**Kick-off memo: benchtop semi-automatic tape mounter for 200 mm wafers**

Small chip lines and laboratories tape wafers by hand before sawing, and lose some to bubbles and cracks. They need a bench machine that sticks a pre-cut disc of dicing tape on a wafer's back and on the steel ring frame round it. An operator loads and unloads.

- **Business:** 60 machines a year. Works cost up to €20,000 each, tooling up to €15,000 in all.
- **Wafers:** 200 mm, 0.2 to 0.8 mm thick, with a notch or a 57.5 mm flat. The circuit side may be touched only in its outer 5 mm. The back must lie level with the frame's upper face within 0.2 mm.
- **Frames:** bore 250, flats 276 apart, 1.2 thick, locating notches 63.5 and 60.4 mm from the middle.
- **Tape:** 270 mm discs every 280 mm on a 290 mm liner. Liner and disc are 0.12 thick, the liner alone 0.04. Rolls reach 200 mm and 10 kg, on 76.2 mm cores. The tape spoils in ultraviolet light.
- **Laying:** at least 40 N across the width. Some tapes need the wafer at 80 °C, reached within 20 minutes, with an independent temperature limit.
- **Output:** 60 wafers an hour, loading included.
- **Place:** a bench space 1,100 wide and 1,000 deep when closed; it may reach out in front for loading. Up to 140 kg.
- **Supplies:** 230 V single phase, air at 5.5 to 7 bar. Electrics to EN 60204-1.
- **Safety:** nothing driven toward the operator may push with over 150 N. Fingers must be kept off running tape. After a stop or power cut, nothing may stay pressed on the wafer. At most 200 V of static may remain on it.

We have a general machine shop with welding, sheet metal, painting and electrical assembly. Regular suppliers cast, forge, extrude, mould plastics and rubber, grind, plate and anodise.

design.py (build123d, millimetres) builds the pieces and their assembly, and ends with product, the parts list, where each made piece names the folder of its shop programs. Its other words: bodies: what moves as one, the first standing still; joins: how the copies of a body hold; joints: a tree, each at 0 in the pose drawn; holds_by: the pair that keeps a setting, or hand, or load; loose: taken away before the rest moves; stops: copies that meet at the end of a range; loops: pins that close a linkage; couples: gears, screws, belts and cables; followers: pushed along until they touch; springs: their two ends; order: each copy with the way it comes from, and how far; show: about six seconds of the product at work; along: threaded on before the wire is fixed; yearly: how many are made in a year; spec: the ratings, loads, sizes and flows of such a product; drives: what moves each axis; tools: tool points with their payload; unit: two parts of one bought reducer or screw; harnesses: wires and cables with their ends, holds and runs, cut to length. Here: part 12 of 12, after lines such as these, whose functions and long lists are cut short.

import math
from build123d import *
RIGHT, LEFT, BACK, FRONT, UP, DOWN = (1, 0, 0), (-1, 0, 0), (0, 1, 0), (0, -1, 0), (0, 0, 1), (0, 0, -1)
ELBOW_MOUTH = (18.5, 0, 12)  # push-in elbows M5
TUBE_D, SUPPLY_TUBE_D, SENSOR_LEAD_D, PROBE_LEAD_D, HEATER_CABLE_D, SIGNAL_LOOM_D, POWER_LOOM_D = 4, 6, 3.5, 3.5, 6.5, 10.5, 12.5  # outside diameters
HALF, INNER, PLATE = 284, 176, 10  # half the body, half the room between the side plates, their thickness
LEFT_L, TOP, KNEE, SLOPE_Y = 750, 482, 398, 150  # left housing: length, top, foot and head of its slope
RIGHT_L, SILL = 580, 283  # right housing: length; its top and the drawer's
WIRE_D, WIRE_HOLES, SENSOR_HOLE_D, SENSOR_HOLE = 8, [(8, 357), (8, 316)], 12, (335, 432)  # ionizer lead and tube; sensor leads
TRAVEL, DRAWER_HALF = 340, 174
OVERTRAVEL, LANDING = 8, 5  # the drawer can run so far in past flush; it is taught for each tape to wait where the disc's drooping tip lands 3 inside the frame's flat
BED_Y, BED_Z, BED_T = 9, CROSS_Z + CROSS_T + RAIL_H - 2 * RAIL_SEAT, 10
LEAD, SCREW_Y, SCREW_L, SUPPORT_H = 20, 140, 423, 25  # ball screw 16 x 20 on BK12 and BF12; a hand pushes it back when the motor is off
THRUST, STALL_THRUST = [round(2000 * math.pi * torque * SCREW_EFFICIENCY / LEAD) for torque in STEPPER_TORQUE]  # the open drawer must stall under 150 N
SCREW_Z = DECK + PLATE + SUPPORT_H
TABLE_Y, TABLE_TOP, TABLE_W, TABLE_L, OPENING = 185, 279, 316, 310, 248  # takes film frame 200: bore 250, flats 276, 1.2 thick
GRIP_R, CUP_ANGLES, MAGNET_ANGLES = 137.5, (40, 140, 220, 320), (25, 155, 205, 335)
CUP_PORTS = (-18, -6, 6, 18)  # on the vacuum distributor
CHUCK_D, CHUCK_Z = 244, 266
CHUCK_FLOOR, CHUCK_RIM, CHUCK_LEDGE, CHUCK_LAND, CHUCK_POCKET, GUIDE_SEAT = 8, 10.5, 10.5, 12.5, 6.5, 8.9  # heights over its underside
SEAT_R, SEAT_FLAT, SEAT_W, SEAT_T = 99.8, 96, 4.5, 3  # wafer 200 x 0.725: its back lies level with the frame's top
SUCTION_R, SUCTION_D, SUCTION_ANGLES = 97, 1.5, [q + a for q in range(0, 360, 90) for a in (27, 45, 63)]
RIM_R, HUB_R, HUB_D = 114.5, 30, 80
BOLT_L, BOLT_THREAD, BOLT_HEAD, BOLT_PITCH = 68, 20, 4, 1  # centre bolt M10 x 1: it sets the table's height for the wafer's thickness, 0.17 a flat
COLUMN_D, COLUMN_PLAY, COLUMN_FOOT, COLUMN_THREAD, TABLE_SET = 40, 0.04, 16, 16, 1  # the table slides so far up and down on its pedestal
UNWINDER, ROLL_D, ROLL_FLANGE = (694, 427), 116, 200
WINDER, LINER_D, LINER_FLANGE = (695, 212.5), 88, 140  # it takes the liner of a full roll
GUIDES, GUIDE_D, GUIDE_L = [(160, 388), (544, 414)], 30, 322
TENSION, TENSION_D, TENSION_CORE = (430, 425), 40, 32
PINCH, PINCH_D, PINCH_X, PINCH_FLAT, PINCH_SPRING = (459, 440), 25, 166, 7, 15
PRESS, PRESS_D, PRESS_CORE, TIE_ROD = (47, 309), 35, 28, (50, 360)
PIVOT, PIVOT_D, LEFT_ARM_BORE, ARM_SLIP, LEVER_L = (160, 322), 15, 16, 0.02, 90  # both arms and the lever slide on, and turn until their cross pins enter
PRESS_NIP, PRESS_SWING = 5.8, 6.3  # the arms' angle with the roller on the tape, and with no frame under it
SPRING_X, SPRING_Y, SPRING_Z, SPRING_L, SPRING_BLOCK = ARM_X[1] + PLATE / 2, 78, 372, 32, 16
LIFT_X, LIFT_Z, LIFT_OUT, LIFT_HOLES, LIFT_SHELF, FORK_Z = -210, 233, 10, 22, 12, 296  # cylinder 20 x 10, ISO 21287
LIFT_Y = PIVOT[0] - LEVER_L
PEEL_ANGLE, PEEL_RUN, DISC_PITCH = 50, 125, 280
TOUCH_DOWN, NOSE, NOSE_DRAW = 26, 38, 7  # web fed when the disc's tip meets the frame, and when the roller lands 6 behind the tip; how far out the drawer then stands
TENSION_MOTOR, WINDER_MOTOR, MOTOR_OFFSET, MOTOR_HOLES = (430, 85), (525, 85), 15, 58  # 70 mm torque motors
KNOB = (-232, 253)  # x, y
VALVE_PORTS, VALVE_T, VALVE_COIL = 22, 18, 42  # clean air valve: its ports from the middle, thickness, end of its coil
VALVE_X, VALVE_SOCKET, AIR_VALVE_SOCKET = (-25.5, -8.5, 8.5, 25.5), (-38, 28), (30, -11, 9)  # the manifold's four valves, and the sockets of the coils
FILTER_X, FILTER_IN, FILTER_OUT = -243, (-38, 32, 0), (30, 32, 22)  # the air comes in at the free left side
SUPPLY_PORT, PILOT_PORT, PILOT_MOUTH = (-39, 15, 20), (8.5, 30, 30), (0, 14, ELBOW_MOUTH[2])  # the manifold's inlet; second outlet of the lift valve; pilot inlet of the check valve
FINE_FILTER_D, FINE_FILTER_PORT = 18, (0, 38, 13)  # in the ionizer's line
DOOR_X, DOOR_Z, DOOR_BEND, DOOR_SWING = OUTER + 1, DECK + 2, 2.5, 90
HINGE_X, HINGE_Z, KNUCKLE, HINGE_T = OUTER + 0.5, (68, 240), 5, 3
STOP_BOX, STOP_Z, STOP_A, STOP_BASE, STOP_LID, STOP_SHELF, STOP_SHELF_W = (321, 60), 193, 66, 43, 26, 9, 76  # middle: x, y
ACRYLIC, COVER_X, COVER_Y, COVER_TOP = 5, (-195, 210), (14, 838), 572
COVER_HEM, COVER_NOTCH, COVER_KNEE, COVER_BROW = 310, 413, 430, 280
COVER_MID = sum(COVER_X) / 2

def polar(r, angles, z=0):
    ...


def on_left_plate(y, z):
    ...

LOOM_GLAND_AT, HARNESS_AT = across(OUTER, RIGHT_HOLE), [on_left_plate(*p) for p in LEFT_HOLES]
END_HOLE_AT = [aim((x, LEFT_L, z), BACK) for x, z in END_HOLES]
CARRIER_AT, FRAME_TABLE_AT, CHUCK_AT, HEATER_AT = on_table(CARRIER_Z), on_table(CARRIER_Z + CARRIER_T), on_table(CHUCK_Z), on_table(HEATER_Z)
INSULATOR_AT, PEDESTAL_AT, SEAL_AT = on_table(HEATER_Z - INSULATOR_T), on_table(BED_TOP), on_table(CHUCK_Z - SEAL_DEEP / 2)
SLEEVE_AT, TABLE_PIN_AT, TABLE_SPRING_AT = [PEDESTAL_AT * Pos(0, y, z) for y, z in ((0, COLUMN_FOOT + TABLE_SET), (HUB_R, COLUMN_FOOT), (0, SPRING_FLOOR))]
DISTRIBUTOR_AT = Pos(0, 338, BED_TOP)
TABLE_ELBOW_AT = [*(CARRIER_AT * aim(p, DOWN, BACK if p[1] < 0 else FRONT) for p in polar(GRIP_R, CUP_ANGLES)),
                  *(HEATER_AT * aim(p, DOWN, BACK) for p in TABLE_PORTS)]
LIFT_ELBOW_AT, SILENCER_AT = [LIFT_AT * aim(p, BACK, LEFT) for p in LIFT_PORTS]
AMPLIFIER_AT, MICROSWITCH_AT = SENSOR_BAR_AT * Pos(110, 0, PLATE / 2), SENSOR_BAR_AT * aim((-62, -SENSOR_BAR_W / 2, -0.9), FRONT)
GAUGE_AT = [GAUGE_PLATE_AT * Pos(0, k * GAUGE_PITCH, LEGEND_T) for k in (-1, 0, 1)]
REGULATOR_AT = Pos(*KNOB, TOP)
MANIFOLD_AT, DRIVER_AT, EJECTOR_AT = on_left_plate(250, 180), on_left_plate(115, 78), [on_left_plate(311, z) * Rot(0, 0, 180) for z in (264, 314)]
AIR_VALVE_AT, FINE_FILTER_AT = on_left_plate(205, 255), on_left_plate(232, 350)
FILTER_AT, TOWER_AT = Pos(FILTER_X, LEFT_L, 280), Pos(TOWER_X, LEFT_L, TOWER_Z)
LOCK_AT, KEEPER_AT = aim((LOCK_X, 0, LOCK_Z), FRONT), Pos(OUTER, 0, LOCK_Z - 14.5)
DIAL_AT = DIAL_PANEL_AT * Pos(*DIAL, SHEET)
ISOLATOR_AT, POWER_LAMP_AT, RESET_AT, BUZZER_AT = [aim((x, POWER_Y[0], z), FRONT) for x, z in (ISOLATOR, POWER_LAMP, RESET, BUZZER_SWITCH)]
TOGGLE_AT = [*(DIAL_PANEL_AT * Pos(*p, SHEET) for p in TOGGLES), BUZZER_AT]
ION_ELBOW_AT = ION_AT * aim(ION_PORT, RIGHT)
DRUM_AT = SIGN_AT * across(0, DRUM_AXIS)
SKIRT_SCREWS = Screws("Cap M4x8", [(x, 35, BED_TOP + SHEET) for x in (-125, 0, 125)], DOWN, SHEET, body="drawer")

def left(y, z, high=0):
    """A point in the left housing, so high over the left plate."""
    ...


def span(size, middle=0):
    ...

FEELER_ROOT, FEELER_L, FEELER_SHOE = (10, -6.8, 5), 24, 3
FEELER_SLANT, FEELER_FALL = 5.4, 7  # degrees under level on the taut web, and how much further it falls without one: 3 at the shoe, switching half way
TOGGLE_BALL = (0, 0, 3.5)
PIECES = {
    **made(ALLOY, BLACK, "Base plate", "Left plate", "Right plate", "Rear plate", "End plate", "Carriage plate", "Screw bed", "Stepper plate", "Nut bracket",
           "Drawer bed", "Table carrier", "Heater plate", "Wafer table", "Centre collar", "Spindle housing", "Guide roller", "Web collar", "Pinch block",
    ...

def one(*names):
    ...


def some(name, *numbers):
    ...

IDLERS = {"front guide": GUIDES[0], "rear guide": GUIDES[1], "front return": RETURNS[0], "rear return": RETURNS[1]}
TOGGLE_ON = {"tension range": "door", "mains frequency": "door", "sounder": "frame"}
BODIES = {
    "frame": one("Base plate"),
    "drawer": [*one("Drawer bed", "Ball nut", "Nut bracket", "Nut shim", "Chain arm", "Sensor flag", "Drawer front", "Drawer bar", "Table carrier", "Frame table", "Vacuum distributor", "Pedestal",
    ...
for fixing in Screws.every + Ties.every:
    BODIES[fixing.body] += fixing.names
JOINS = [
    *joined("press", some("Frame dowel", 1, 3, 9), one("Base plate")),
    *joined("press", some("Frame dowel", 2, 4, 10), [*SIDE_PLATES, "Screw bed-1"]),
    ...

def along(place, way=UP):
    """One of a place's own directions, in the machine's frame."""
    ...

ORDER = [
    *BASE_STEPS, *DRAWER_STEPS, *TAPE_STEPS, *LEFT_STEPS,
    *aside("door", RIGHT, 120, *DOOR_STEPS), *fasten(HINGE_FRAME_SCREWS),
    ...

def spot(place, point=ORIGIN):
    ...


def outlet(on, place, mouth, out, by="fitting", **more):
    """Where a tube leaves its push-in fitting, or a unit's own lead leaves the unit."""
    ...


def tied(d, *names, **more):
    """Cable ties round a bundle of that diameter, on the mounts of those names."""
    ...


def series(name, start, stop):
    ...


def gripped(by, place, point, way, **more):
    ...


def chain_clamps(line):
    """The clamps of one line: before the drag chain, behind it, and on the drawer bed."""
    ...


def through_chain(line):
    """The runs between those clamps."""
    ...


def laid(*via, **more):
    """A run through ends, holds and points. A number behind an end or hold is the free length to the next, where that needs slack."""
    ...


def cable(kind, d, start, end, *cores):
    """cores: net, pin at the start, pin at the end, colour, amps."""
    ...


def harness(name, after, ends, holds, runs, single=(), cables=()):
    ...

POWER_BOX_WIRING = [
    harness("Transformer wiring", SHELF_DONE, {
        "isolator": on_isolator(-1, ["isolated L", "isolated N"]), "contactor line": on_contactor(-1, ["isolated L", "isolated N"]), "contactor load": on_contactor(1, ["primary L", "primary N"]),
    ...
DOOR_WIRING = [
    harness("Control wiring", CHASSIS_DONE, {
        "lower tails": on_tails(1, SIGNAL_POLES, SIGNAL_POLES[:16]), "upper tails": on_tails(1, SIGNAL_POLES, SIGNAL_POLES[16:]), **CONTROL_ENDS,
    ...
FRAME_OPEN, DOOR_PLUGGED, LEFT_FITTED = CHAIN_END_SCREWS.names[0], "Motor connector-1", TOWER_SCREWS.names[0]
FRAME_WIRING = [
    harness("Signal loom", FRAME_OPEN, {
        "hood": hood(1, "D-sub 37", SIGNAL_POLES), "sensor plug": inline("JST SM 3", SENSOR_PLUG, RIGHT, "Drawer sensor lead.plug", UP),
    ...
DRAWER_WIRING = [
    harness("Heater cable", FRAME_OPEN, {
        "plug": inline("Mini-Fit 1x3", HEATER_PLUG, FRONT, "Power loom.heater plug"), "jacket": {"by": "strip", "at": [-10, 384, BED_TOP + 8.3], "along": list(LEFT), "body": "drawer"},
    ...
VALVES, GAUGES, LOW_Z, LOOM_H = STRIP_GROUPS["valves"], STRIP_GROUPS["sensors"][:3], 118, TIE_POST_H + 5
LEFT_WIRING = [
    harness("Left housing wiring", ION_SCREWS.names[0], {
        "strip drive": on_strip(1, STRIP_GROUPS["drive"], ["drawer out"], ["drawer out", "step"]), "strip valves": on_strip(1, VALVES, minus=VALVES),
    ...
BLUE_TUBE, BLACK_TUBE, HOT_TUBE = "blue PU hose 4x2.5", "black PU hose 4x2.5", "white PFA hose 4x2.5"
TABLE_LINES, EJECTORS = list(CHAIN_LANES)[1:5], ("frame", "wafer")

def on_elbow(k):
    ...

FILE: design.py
AIR_LINES = [
    harness("Table tubes", FRAME_OPEN, {
        **{f"{name} ejector": outlet(f"Ejector-{k + 1}", EJECTOR_AT[k], (0, -17, 8.5), FRONT, after=LEFT_FITTED) for k, name in enumerate(EJECTORS)},
        **{f"{name} tap": outlet(f"Ejector-{k + 1}", EJECTOR_AT[k], (0, 0, 24), UP, after=LEFT_FITTED) for k, name in enumerate(EJECTORS)},
        **{f"gauge {k}": outlet(f"Pressure switch-{k}", place, (0, 0, -34), DOWN) for k, place in enumerate(GAUGE_AT, 1)},
        "valve": outlet("Clean air valve-1", AIR_VALVE_AT, (0, -VALVE_PORTS, VALVE_T / 2), FRONT, after=LEFT_FITTED), "distributor": outlet("Vacuum distributor-1", DISTRIBUTOR_AT, (0, 7, 8), BACK),
        "rim": on_elbow(4), "jet": on_elbow(5), "recess": on_elbow(6)},
        {**tied(9.6, "table tubes", *series("tubes", 1, 4)), **tied(8.3, "vacuum", "gauge tubes"), "gland": gripped("Harness gland-2", HARNESS_AT[1], (0, 0, -PLATE / 2), DOWN),
         **{name: hold for line in TABLE_LINES for name, hold in chain_clamps(line).items()}},
        [laid("frame ejector", left(296, 297, 19), left(222, 305, 28), "vacuum", "table tubes"), laid("wafer ejector", left(292, 349, 19), left(220, 322, 31), "vacuum"), laid("valve", "table tubes"),
         laid("vacuum", "gauge tubes"), laid("frame tap", left(290, 272, 48), left(212, 308, 42), "gauge tubes"), laid("wafer tap", left(290, 313, 50), left(215, 318, 45), "gauge tubes"),
         *[laid("gauge tubes", long, spot(place, (0, 6, -62)), f"gauge {k}") for k, (place, long) in enumerate(zip(GAUGE_AT, (185, 150, 135)), 1)],  # long enough to push in with the cover held off
         laid("table tubes", left(203, 118, 44), left(213, 82, 26), "gland", (-128, 203, 68), "tubes 1", (-75, 75, 85), "tubes 2", (48, 58, 102), "tubes 3", (141, 115, 47), "tubes 4", cover="ties"),
         *[run for line in TABLE_LINES for run in (laid("tubes 4", f"{line} fixed"), *through_chain(line))],
         laid("frame vacuum on bed", (12, 372, 184), "distributor"), laid("wafer vacuum on bed", 148, (18, 360, 212), "rim"),
         laid("wafer air on bed", 176, (28, 345, 208), (20, 285, 226), "jet"), laid("recess on bed", 200, (40, 350, 204), (58, 300, 214), (52, 240, 232), "recess")],
        cables=[cable(kind, TUBE_D, start, end) for kind, start, end in ((BLUE_TUBE, "frame ejector", "distributor"), (HOT_TUBE, "wafer ejector", "rim"), (HOT_TUBE, "valve", "jet"),
                                                                         (HOT_TUBE, "recess", "gauge 3"), (BLUE_TUBE, "wafer tap", "gauge 1"), (BLUE_TUBE, "frame tap", "gauge 2"))]),
    harness("Cup tubes", SKIRT_SCREWS.names[0], {
        **{f"port {k}": outlet("Vacuum distributor-1", DISTRIBUTOR_AT, (CUP_PORTS[port], -7, 8), FRONT) for k, port in enumerate((3, 0, 1, 2), 1)},
        **{f"elbow {k + 1}": on_elbow(k) for k in range(4)}},
        tied(TUBE_D, *series("cup", 1, 4)),
        [*[laid(f"port {k}", f"cup {k}", 110, (s * 101, 210, 225), f"elbow {k}") for k, s in ((1, 1), (2, -1))],
         *[laid(f"port {k}", f"cup {k}", 148, (s * 112, 175, 222), f"elbow {k}") for k, s in ((3, -1), (4, 1))]],
        cables=[cable(BLUE_TUBE, TUBE_D, f"port {k}", f"elbow {k}") for k in range(1, 5)]),
    harness("Valve tubes", "Throttle elbow-1", {
        "filter": outlet("Filter regulator-1", FILTER_AT, FILTER_OUT, UP), "manifold": outlet("Valve manifold-1", MANIFOLD_AT, SUPPLY_PORT, UP),
        **{name: outlet("Valve manifold-1", MANIFOLD_AT, (x, 33, 6), BACK) for name, x in zip(VALVES, VALVE_X)}, "pilot": outlet("Valve manifold-1", MANIFOLD_AT, PILOT_PORT, BACK),
        **{f"{name} ejector": outlet(f"Ejector-{k + 1}", EJECTOR_AT[k], (-32, 0, 8.5), LEFT) for k, name in enumerate(EJECTORS)},
        "cylinder": outlet("Lift check valve-1", LIFT_ELBOW_AT, ELBOW_MOUTH, RIGHT), "check valve": outlet("Lift check valve-1", LIFT_ELBOW_AT, PILOT_MOUTH, BACK),
        **{name: outlet("Fine filter-1", FINE_FILTER_AT * Rot(0, 0, turn), FINE_FILTER_PORT, BACK) for name, turn in (("fine filter in", 180), ("fine filter out", 0))},
        "ionizer": outlet("Throttle elbow-1", ION_ELBOW_AT, ELBOW_MOUTH, RIGHT), "regulator": outlet("Regulator-1", REGULATOR_AT, (0, -25, -50), FRONT),
        VALVES[4]: outlet("Clean air valve-1", AIR_VALVE_AT, (0, VALVE_PORTS, VALVE_T / 2), BACK)},
        {**tied(SUPPLY_TUBE_D, *series("supply", 1, 4)), **tied(TUBE_D, "purge 1", "purge 2", "bridge 1", "bridge 2", "wafer air"),
         "grommet": gripped("Wire grommet-2", on_left_plate(*WIRE_HOLES[1]), (0, 0, -PLATE / 2), DOWN)},
        [laid("filter", spot(END_HOLE_AT[1], (0, 0, 3)), spot(END_HOLE_AT[1], (0, 0, -13)), *series("supply", 1, 4), left(355, 270, 30), left(303, 210, 52), "manifold"),
         laid("wafer valve", left(268, 252, 17), left(258, 296, 12), "wafer ejector"), laid("frame valve", left(261, 253, 8), "frame ejector"),
         laid("lift valve", left(230, 243, 17), left(185, 246, 48), left(120, 240, 68), "cylinder"), laid("pilot", left(222, 255, 46), left(125, 282, 38), "check valve"),
         laid("ionizer valve", "fine filter in"), laid("regulator", left(206, 410, 41), "wafer air", "clean air valve"),
         laid("fine filter out", left(218, 412, 10), "purge 1", "purge 2", left(22, 372, 19), left(10, 328, 22), "grommet",
              (-105, 5, 321), "bridge 1", (60, -9, 359), "bridge 2", (196, 2, 332), "ionizer")],
        cables=[cable("blue PU hose 6x4", SUPPLY_TUBE_D, "filter", "manifold"), cable(BLACK_TUBE, TUBE_D, "fine filter out", "ionizer"),
                *[cable(BLUE_TUBE, TUBE_D, start, end) for start, end in (("wafer valve", "wafer ejector"), ("frame valve", "frame ejector"), ("lift valve", "cylinder"), ("pilot", "check valve"),
                                                                         ("ionizer valve", "fine filter in"), ("regulator", "clean air valve"))]]),
]


def roller(name, axis, on="frame", **more):
    return {"name": name, "type": "hinge", "on": on, "moves": name, "at": [0, *axis], "axis": list(RIGHT), **more}


def air(elbow, mouth, bar, bore):
    """A passage from one of the table's elbows to a mouth, which is measured from the wafer table's underside."""
    return {"of": "air", "bar": bar, "in": list((TABLE_ELBOW_AT[elbow] * Pos(17, 0, 12)).position), "out": list((CHUCK_AT * Pos(mouth)).position), "bore": bore}


def fed(web):
    """The angle of every roller after so many millimetres of tape."""
    wheels = {"unwinder": -ROLL_D, "rear guide": GUIDE_D, "pinch roller": PINCH_D, "tension motor": -TENSION_D, "front guide": GUIDE_D,
              "front return": GUIDE_D, "rear return": -GUIDE_D, "winder motor": -LINER_D}
    return {name: round(math.degrees(2 * web / d)) for name, d in wheels.items()}


def rolled(out):
    """Drawer and press roller, with the drawer so far out."""
    return {"drawer": out, "press roller": -round(math.degrees(2 * (out - NOSE_DRAW) / PRESS_D))}


product = {
    "name": "Semi-automatic wafer tape mounter",
    "yearly": 60,
    "pieces": PIECES,
    "bodies": BODIES,
    "joins": JOINS,
    "joints": [
        {"name": "drawer", "type": "slide", "on": "frame", "moves": "drawer", "at": [0, TABLE_Y, BED_Z], "axis": list(FRONT), "range": [-OVERTRAVEL, TRAVEL]},
        {"name": "ball screw", "type": "hinge", "on": "frame", "moves": "ball screw", "at": [0, SCREW_Y, SCREW_Z], "axis": list(BACK)},
        {"name": "height screw", "type": "screw", "on": "drawer", "moves": "height screw", "at": [0, TABLE_Y, CHUCK_Z], "axis": list(UP), "pitch": BOLT_PITCH,
         "range": list(span(720 * TABLE_SET / BOLT_PITCH))},  # the setting range; it is unscrewed further only to take off the heater plate; a wafer table lifts off over its head
        {"name": "wafer table", "type": "slide", "on": "drawer", "moves": "wafer table", "at": list(TABLE_SPRING_AT.position), "axis": list(UP), "range": [-TABLE_SET, TABLE_SET]},
        roller("press arms", PIVOT, range=[0, PRESS_SWING]),

        {"name": "lift rod", "type": "slide", "on": "frame", "moves": "lift rod", "at": [LIFT_X, LIFT_Y, FORK_Z], "axis": list(UP), "range": [-LIFT_OUT, 0]},
        roller("press roller", PRESS, "press arms"),
        roller("unwinder", UNWINDER),
        roller("winder", WINDER),
        roller("winder motor", WINDER_MOTOR),
        roller("tension roller", TENSION),
        roller("tension motor", TENSION_MOTOR),
        roller("pinch roller", PINCH),
        *[roller(name, axis) for name, axis in IDLERS.items()],
        {"name": "door", "type": "hinge", "on": "frame", "moves": "door", "at": [HINGE_X, RIGHT_L + KNUCKLE, HINGE_Z[0]], "axis": list(UP), "range": [0, DOOR_SWING]},
        {"name": "stop button", "type": "slide", "on": "door", "moves": "stop button", "at": [*STOP_BOX, STOP_Z + STOP_BASE + STOP_LID], "axis": list(DOWN), "range": [0, 5],
         "holds_by": one("Stop head", "Stop collar")},
        {"name": "isolator", "type": "hinge", "on": "frame", "moves": "isolator", "at": list(ISOLATOR_AT.position), "axis": list(FRONT), "range": [0, 90],
         "holds_by": one("Isolator handle", "Isolator")},
        {"name": "door lock", "type": "hinge", "on": "door", "moves": "door lock", "at": list(LOCK_AT.position), "axis": list(FRONT), "range": [0, 90],
         "holds_by": one("Lock cam", "Door lock")},  # locked at 90
        {"name": "tension dial", "type": "hinge", "on": "door", "moves": "tension dial", "at": list(DIAL_AT.position), "axis": list(RIGHT), "range": [0, 3600],
         "holds_by": one("Tension dial", "Potentiometer")},
        *[{"name": name, "type": "hinge", "on": host, "moves": name, "at": list((place * Pos(TOGGLE_BALL)).position), "axis": along(place, RIGHT), "range": [-12, 12],
           "holds_by": [f"Toggle lever-{k}", f"Toggle switch-{k}"]} for k, ((name, host), place) in enumerate(zip(TOGGLE_ON.items(), TOGGLE_AT), 1)],
        {"name": "tape feeler", "type": "hinge", "on": "frame", "moves": "tape feeler", "at": list((MICROSWITCH_AT * Pos(FEELER_ROOT)).position), "axis": list(BACK), "range": [-FEELER_FALL, 2],
         "holds_by": "load"},
        {"name": "regulator", "type": "hinge", "on": "frame", "moves": "regulator", "at": [*KNOB, TOP], "axis": list(UP)},  # its screw ends after some turns each way
        {"name": "cover", "type": "slide", "on": "frame", "moves": "cover", "at": [COVER_MID, COVER_BROW, COVER_TOP], "axis": list(UP), "range": [0, 450], "loose": True},
        {"name": "status drum", "type": "hinge", "on": "cover", "moves": "status drum", "at": list(DRUM_AT.position), "axis": list(RIGHT), "holds_by": one("Status drum", "Status sign")},
    ],
    "stops": [
        {"joint": "drawer", "at": -OVERTRAVEL, "between": ["Nut bracket-1", "Buffer-2"]},
        {"joint": "drawer", "at": TRAVEL, "between": ["Nut bracket-1", "Buffer-1"]},
        {"joint": "wafer table", "at": -TABLE_SET, "between": one("Table sleeve", "Pedestal")},
        {"joint": "door", "at": 0, "between": ["Right housing-1", "Catch magnet-1"]},  # the magnet also holds it shut
        {"joint": "door", "at": DOOR_SWING, "between": ["Right housing-1", "Buffer-3"]},
    ],
    "loops": [{"type": "slot", "between": ["press arms", "lift rod"], "at": [LIFT_X, LIFT_Y, PIVOT[1]], "axis": list(RIGHT), "along": list(BACK)}],
    "couples": [
        {"follows": "ball screw", "drive": "drawer", "ratio": 360 / LEAD, "between": one("Ball screw", "Ball nut"), "unit": True},
        {"follows": "tension roller", "drive": "tension motor", "between": some("Pulley", 2, 1), "belt": "Tension belt-1"},
        {"follows": "winder", "drive": "winder motor", "between": some("Pulley", 4, 3), "belt": "Winder belt-1"},
    ],
    "followers": [{"joint": "wafer table", "between": one("Centre collar", "Centre bolt"), "toward": 1}],
    "springs": [{"copy": "Press spring-1", "from": ["press arms", [SPRING_X, SPRING_Y, SPRING_Z]], "to": ["frame", [SPRING_X, SPRING_Y, SPRING_Z + SPRING_L]]},
                {"copy": "Table spring-1", "from": ["drawer", list(TABLE_SPRING_AT.position)], "to": ["wafer table", list(INSULATOR_AT.position)]}],
    # 230 V 2.2 A: cord, gland, isolator, contactor, transformer; from the isolator also, through a 1 A fuse, the control supply.
    # 24 V 0.6 A, stop loop: control supply, control cable, terminal strip, signal connector, stop button and back to the contactor's coil, so that it cuts
    #   every drive and the heater. The reset button closes the loop and the holding contact keeps it; the lamp is across the coil. Two more cores take the toggle to the sounder.
    # Cover: both contacts of its switch go to the safety relay, which also drops out on a break or a short between them. Its three contacts cut the drives only: the stepper
    #   driver's 24 V, the torque controllers' 100 V and the lift valve. Controller, sensors, vacuum, heater and tower stay on; with the cover back, a cycle needs a new start.
    # Earth, one wire to a terminal: cord, rail terminals, shelf, 100 V neutral, shell and both lids; link cord, inlet and the bar on the chassis, from there right housing, 24 V supply,
    #   heater tray, heater case and base plate, and on to the left cover and both static brushes; through the signal connector the ionizer; through the motor connector both torque motors
    #   and the bar on the drawer bed, from there the heated table, the table carrier, the drawer's front and both sides. Bars, lugs and studs sit on masked, bare metal.
    # 100 V 5 A: transformer, secondary breaker, link cord, inlet, breaker, rocker, covered terminal block. From there the 24 V supply (0.9 A), both torque motors through the safety
    #   relay, their controllers, capacitors and the motor connector (0.4 A each), and the heater through the solid state relay, the drag chain and the thermal cut-out (2.5 A).
    # 24 V 3 A: controller, trimmer board, button lamps and both relays; through the signal connector and the terminal strip step, direction, five valves, ionizer, three lamps and sounder.
    # Inputs: four buttons and the range switch in the door; through the signal connector three pressure switches, two drawer sensors, tape sensor, tape end switch, drive alarm and cover.
    #   An obstacle makes the stepper lag; its driver then switches off, and the drawer is free. Type K cable and terminals take the thermocouple to the temperature controller.
    # Air 4.9 bar: filter regulator, manifold, then both ejectors, the ionizer through its fine filter and throttle, and the lift cylinder. Without current the lift valve
    #   feeds the cylinder, so a stop raises the roller; without air the check valve keeps it up. Only current and air together let it down.
    # Clean air for the wafer's underside: coupler in the door, regulator, valve, jet, recess, vent. The valve opens once the wafer is held. Of 2.8 kPa at the regulator, 2.1 L/min lose
    #   1.1 in the tubes and 1.2 in valve, elbow and jet: 0.5 kPa in the recess carry the wafer's middle with 14 N. The third pressure switch reads the recess by its own tube.
    "harnesses": POWER_BOX_WIRING + DOOR_WIRING + FRAME_WIRING + DRAWER_WIRING + LEFT_WIRING + AIR_LINES,
    "drives": [
        {"joint": "drawer", "by": one("Stepper", "Stepper shaft"), "rated": THRUST, "peak": STALL_THRUST, "speed": 100, "brake": False},
        {"joint": "lift rod", "by": one("Lift cylinder", "Lift rod"), "rated": 125, "peak": 140, "speed": 50, "brake": False},
        # The tension roller holds back 10 N, which brake and peel edge raise to 19 N; the winder pulls 27 N, and 23 N when full, where it turns slower.
        {"joint": "tension motor", "by": one("Torque motor", "Torque motor shaft"), "rated": 0.2, "peak": 0.33, "speed": 900, "brake": False},
        {"joint": "winder motor", "by": one("Winder motor", "Winder motor shaft"), "rated": 1.2, "peak": 2, "speed": 150, "brake": False},
    ],
    "tools": [{"on": "Wafer table-1", "at": [0, TABLE_Y, TABLE_TOP], "payload_kg": 0.3}],  # wafer, frame and tape
    "order": ORDER,
    "show": [
        {"move": {"door lock": 90}, "seconds": 0.3},
        {"move": {"drawer": TRAVEL}, "seconds": 1.2},  # loading
        {"move": {"drawer": -LANDING}, "seconds": 1},
        {"move": fed(TOUCH_DOWN), "seconds": 0.3},
        {"move": {"drawer": NOSE_DRAW, **fed(NOSE)}, "seconds": 0.2},
        {"move": {"press arms": PRESS_NIP}, "seconds": 0.4},
        {"move": {**rolled(NOSE_DRAW + DISC_PITCH - NOSE), **fed(DISC_PITCH)}, "seconds": 2.4, "steady": True},  # mounting
        {"move": rolled(DISC_PITCH), "seconds": 0.3, "steady": True},  # the next disc waits at the peel edge
        {"move": {"press arms": 0}, "seconds": 0.4},
        {"move": {"drawer": TRAVEL}, "seconds": 0.5},
        {"move": {"door lock": 0}, "seconds": 0.3},
        {"move": {"door": DOOR_SWING}, "seconds": 1.5},  # service
    ],
    "spec": {
        "size": [905, 905, 826],
        "grams": 108000,
        "wafer": 200, "volts": 230, "watts": 500, "bar": 4.9, "range_c": [20, 100],
        "hot": {"Ring heater-1": 130},
        "flows": [
            air(4, (*polar(SUCTION_R, SUCTION_ANGLES)[0][:2], CHUCK_LEDGE + SEAT_T - 0.5), -0.6, 1.5),  # wafer vacuum
            air(5, (0, HUB_R + 1, CHUCK_FLOOR - 0.5), 0.05, 1),  # air under the wafer: the regulator's highest pressure, ahead of the jet
            air(6, (HUB_R + 1, 0, CHUCK_FLOOR - 0.5), 0.01, 1),  # from the recess to its pressure switch
            air(0, (*polar(GRIP_R, CUP_ANGLES)[0][:2], TABLE_TOP - CHUCK_Z - 0.5), -0.6, 2),  # frame vacuum, one cup of four
        ],
        "work": [{"drive": "drawer", "by": "motor", "out": "drawer", "travel": TRAVEL, "newtons": 60, "rated": THRUST},  # web tension, roller and wipers
                 {"drive": "lift rod", "by": "fluid", "out": "press arms", "travel": PRESS_SWING, "newtons": 9000, "rated": 125}],  # against spring and weight
        "loads": [{"on": "Frame table-1", "newtons": 50, "way": list(DOWN), "at": [0, TABLE_Y - TABLE_L / 2 + 4, TABLE_TOP]},  # the press roller
                  {"on": "Press rubber-1", "newtons": 50, "way": list(UP)},
                  {"on": "Mandrel-1", "newtons": 100, "way": list(DOWN)}],  # a full roll
        # The wafer table is of the non-contact kind: only its rim is a chuck face.
        "mates": [["Seat ring-1", "wafer chuck 200"], ["Frame table-1", "ring frame seat 8 inch"], ["Mandrel-1", "3 inch core"], ["Stepper plate-1", "NEMA 23 mount"]],
    },
}
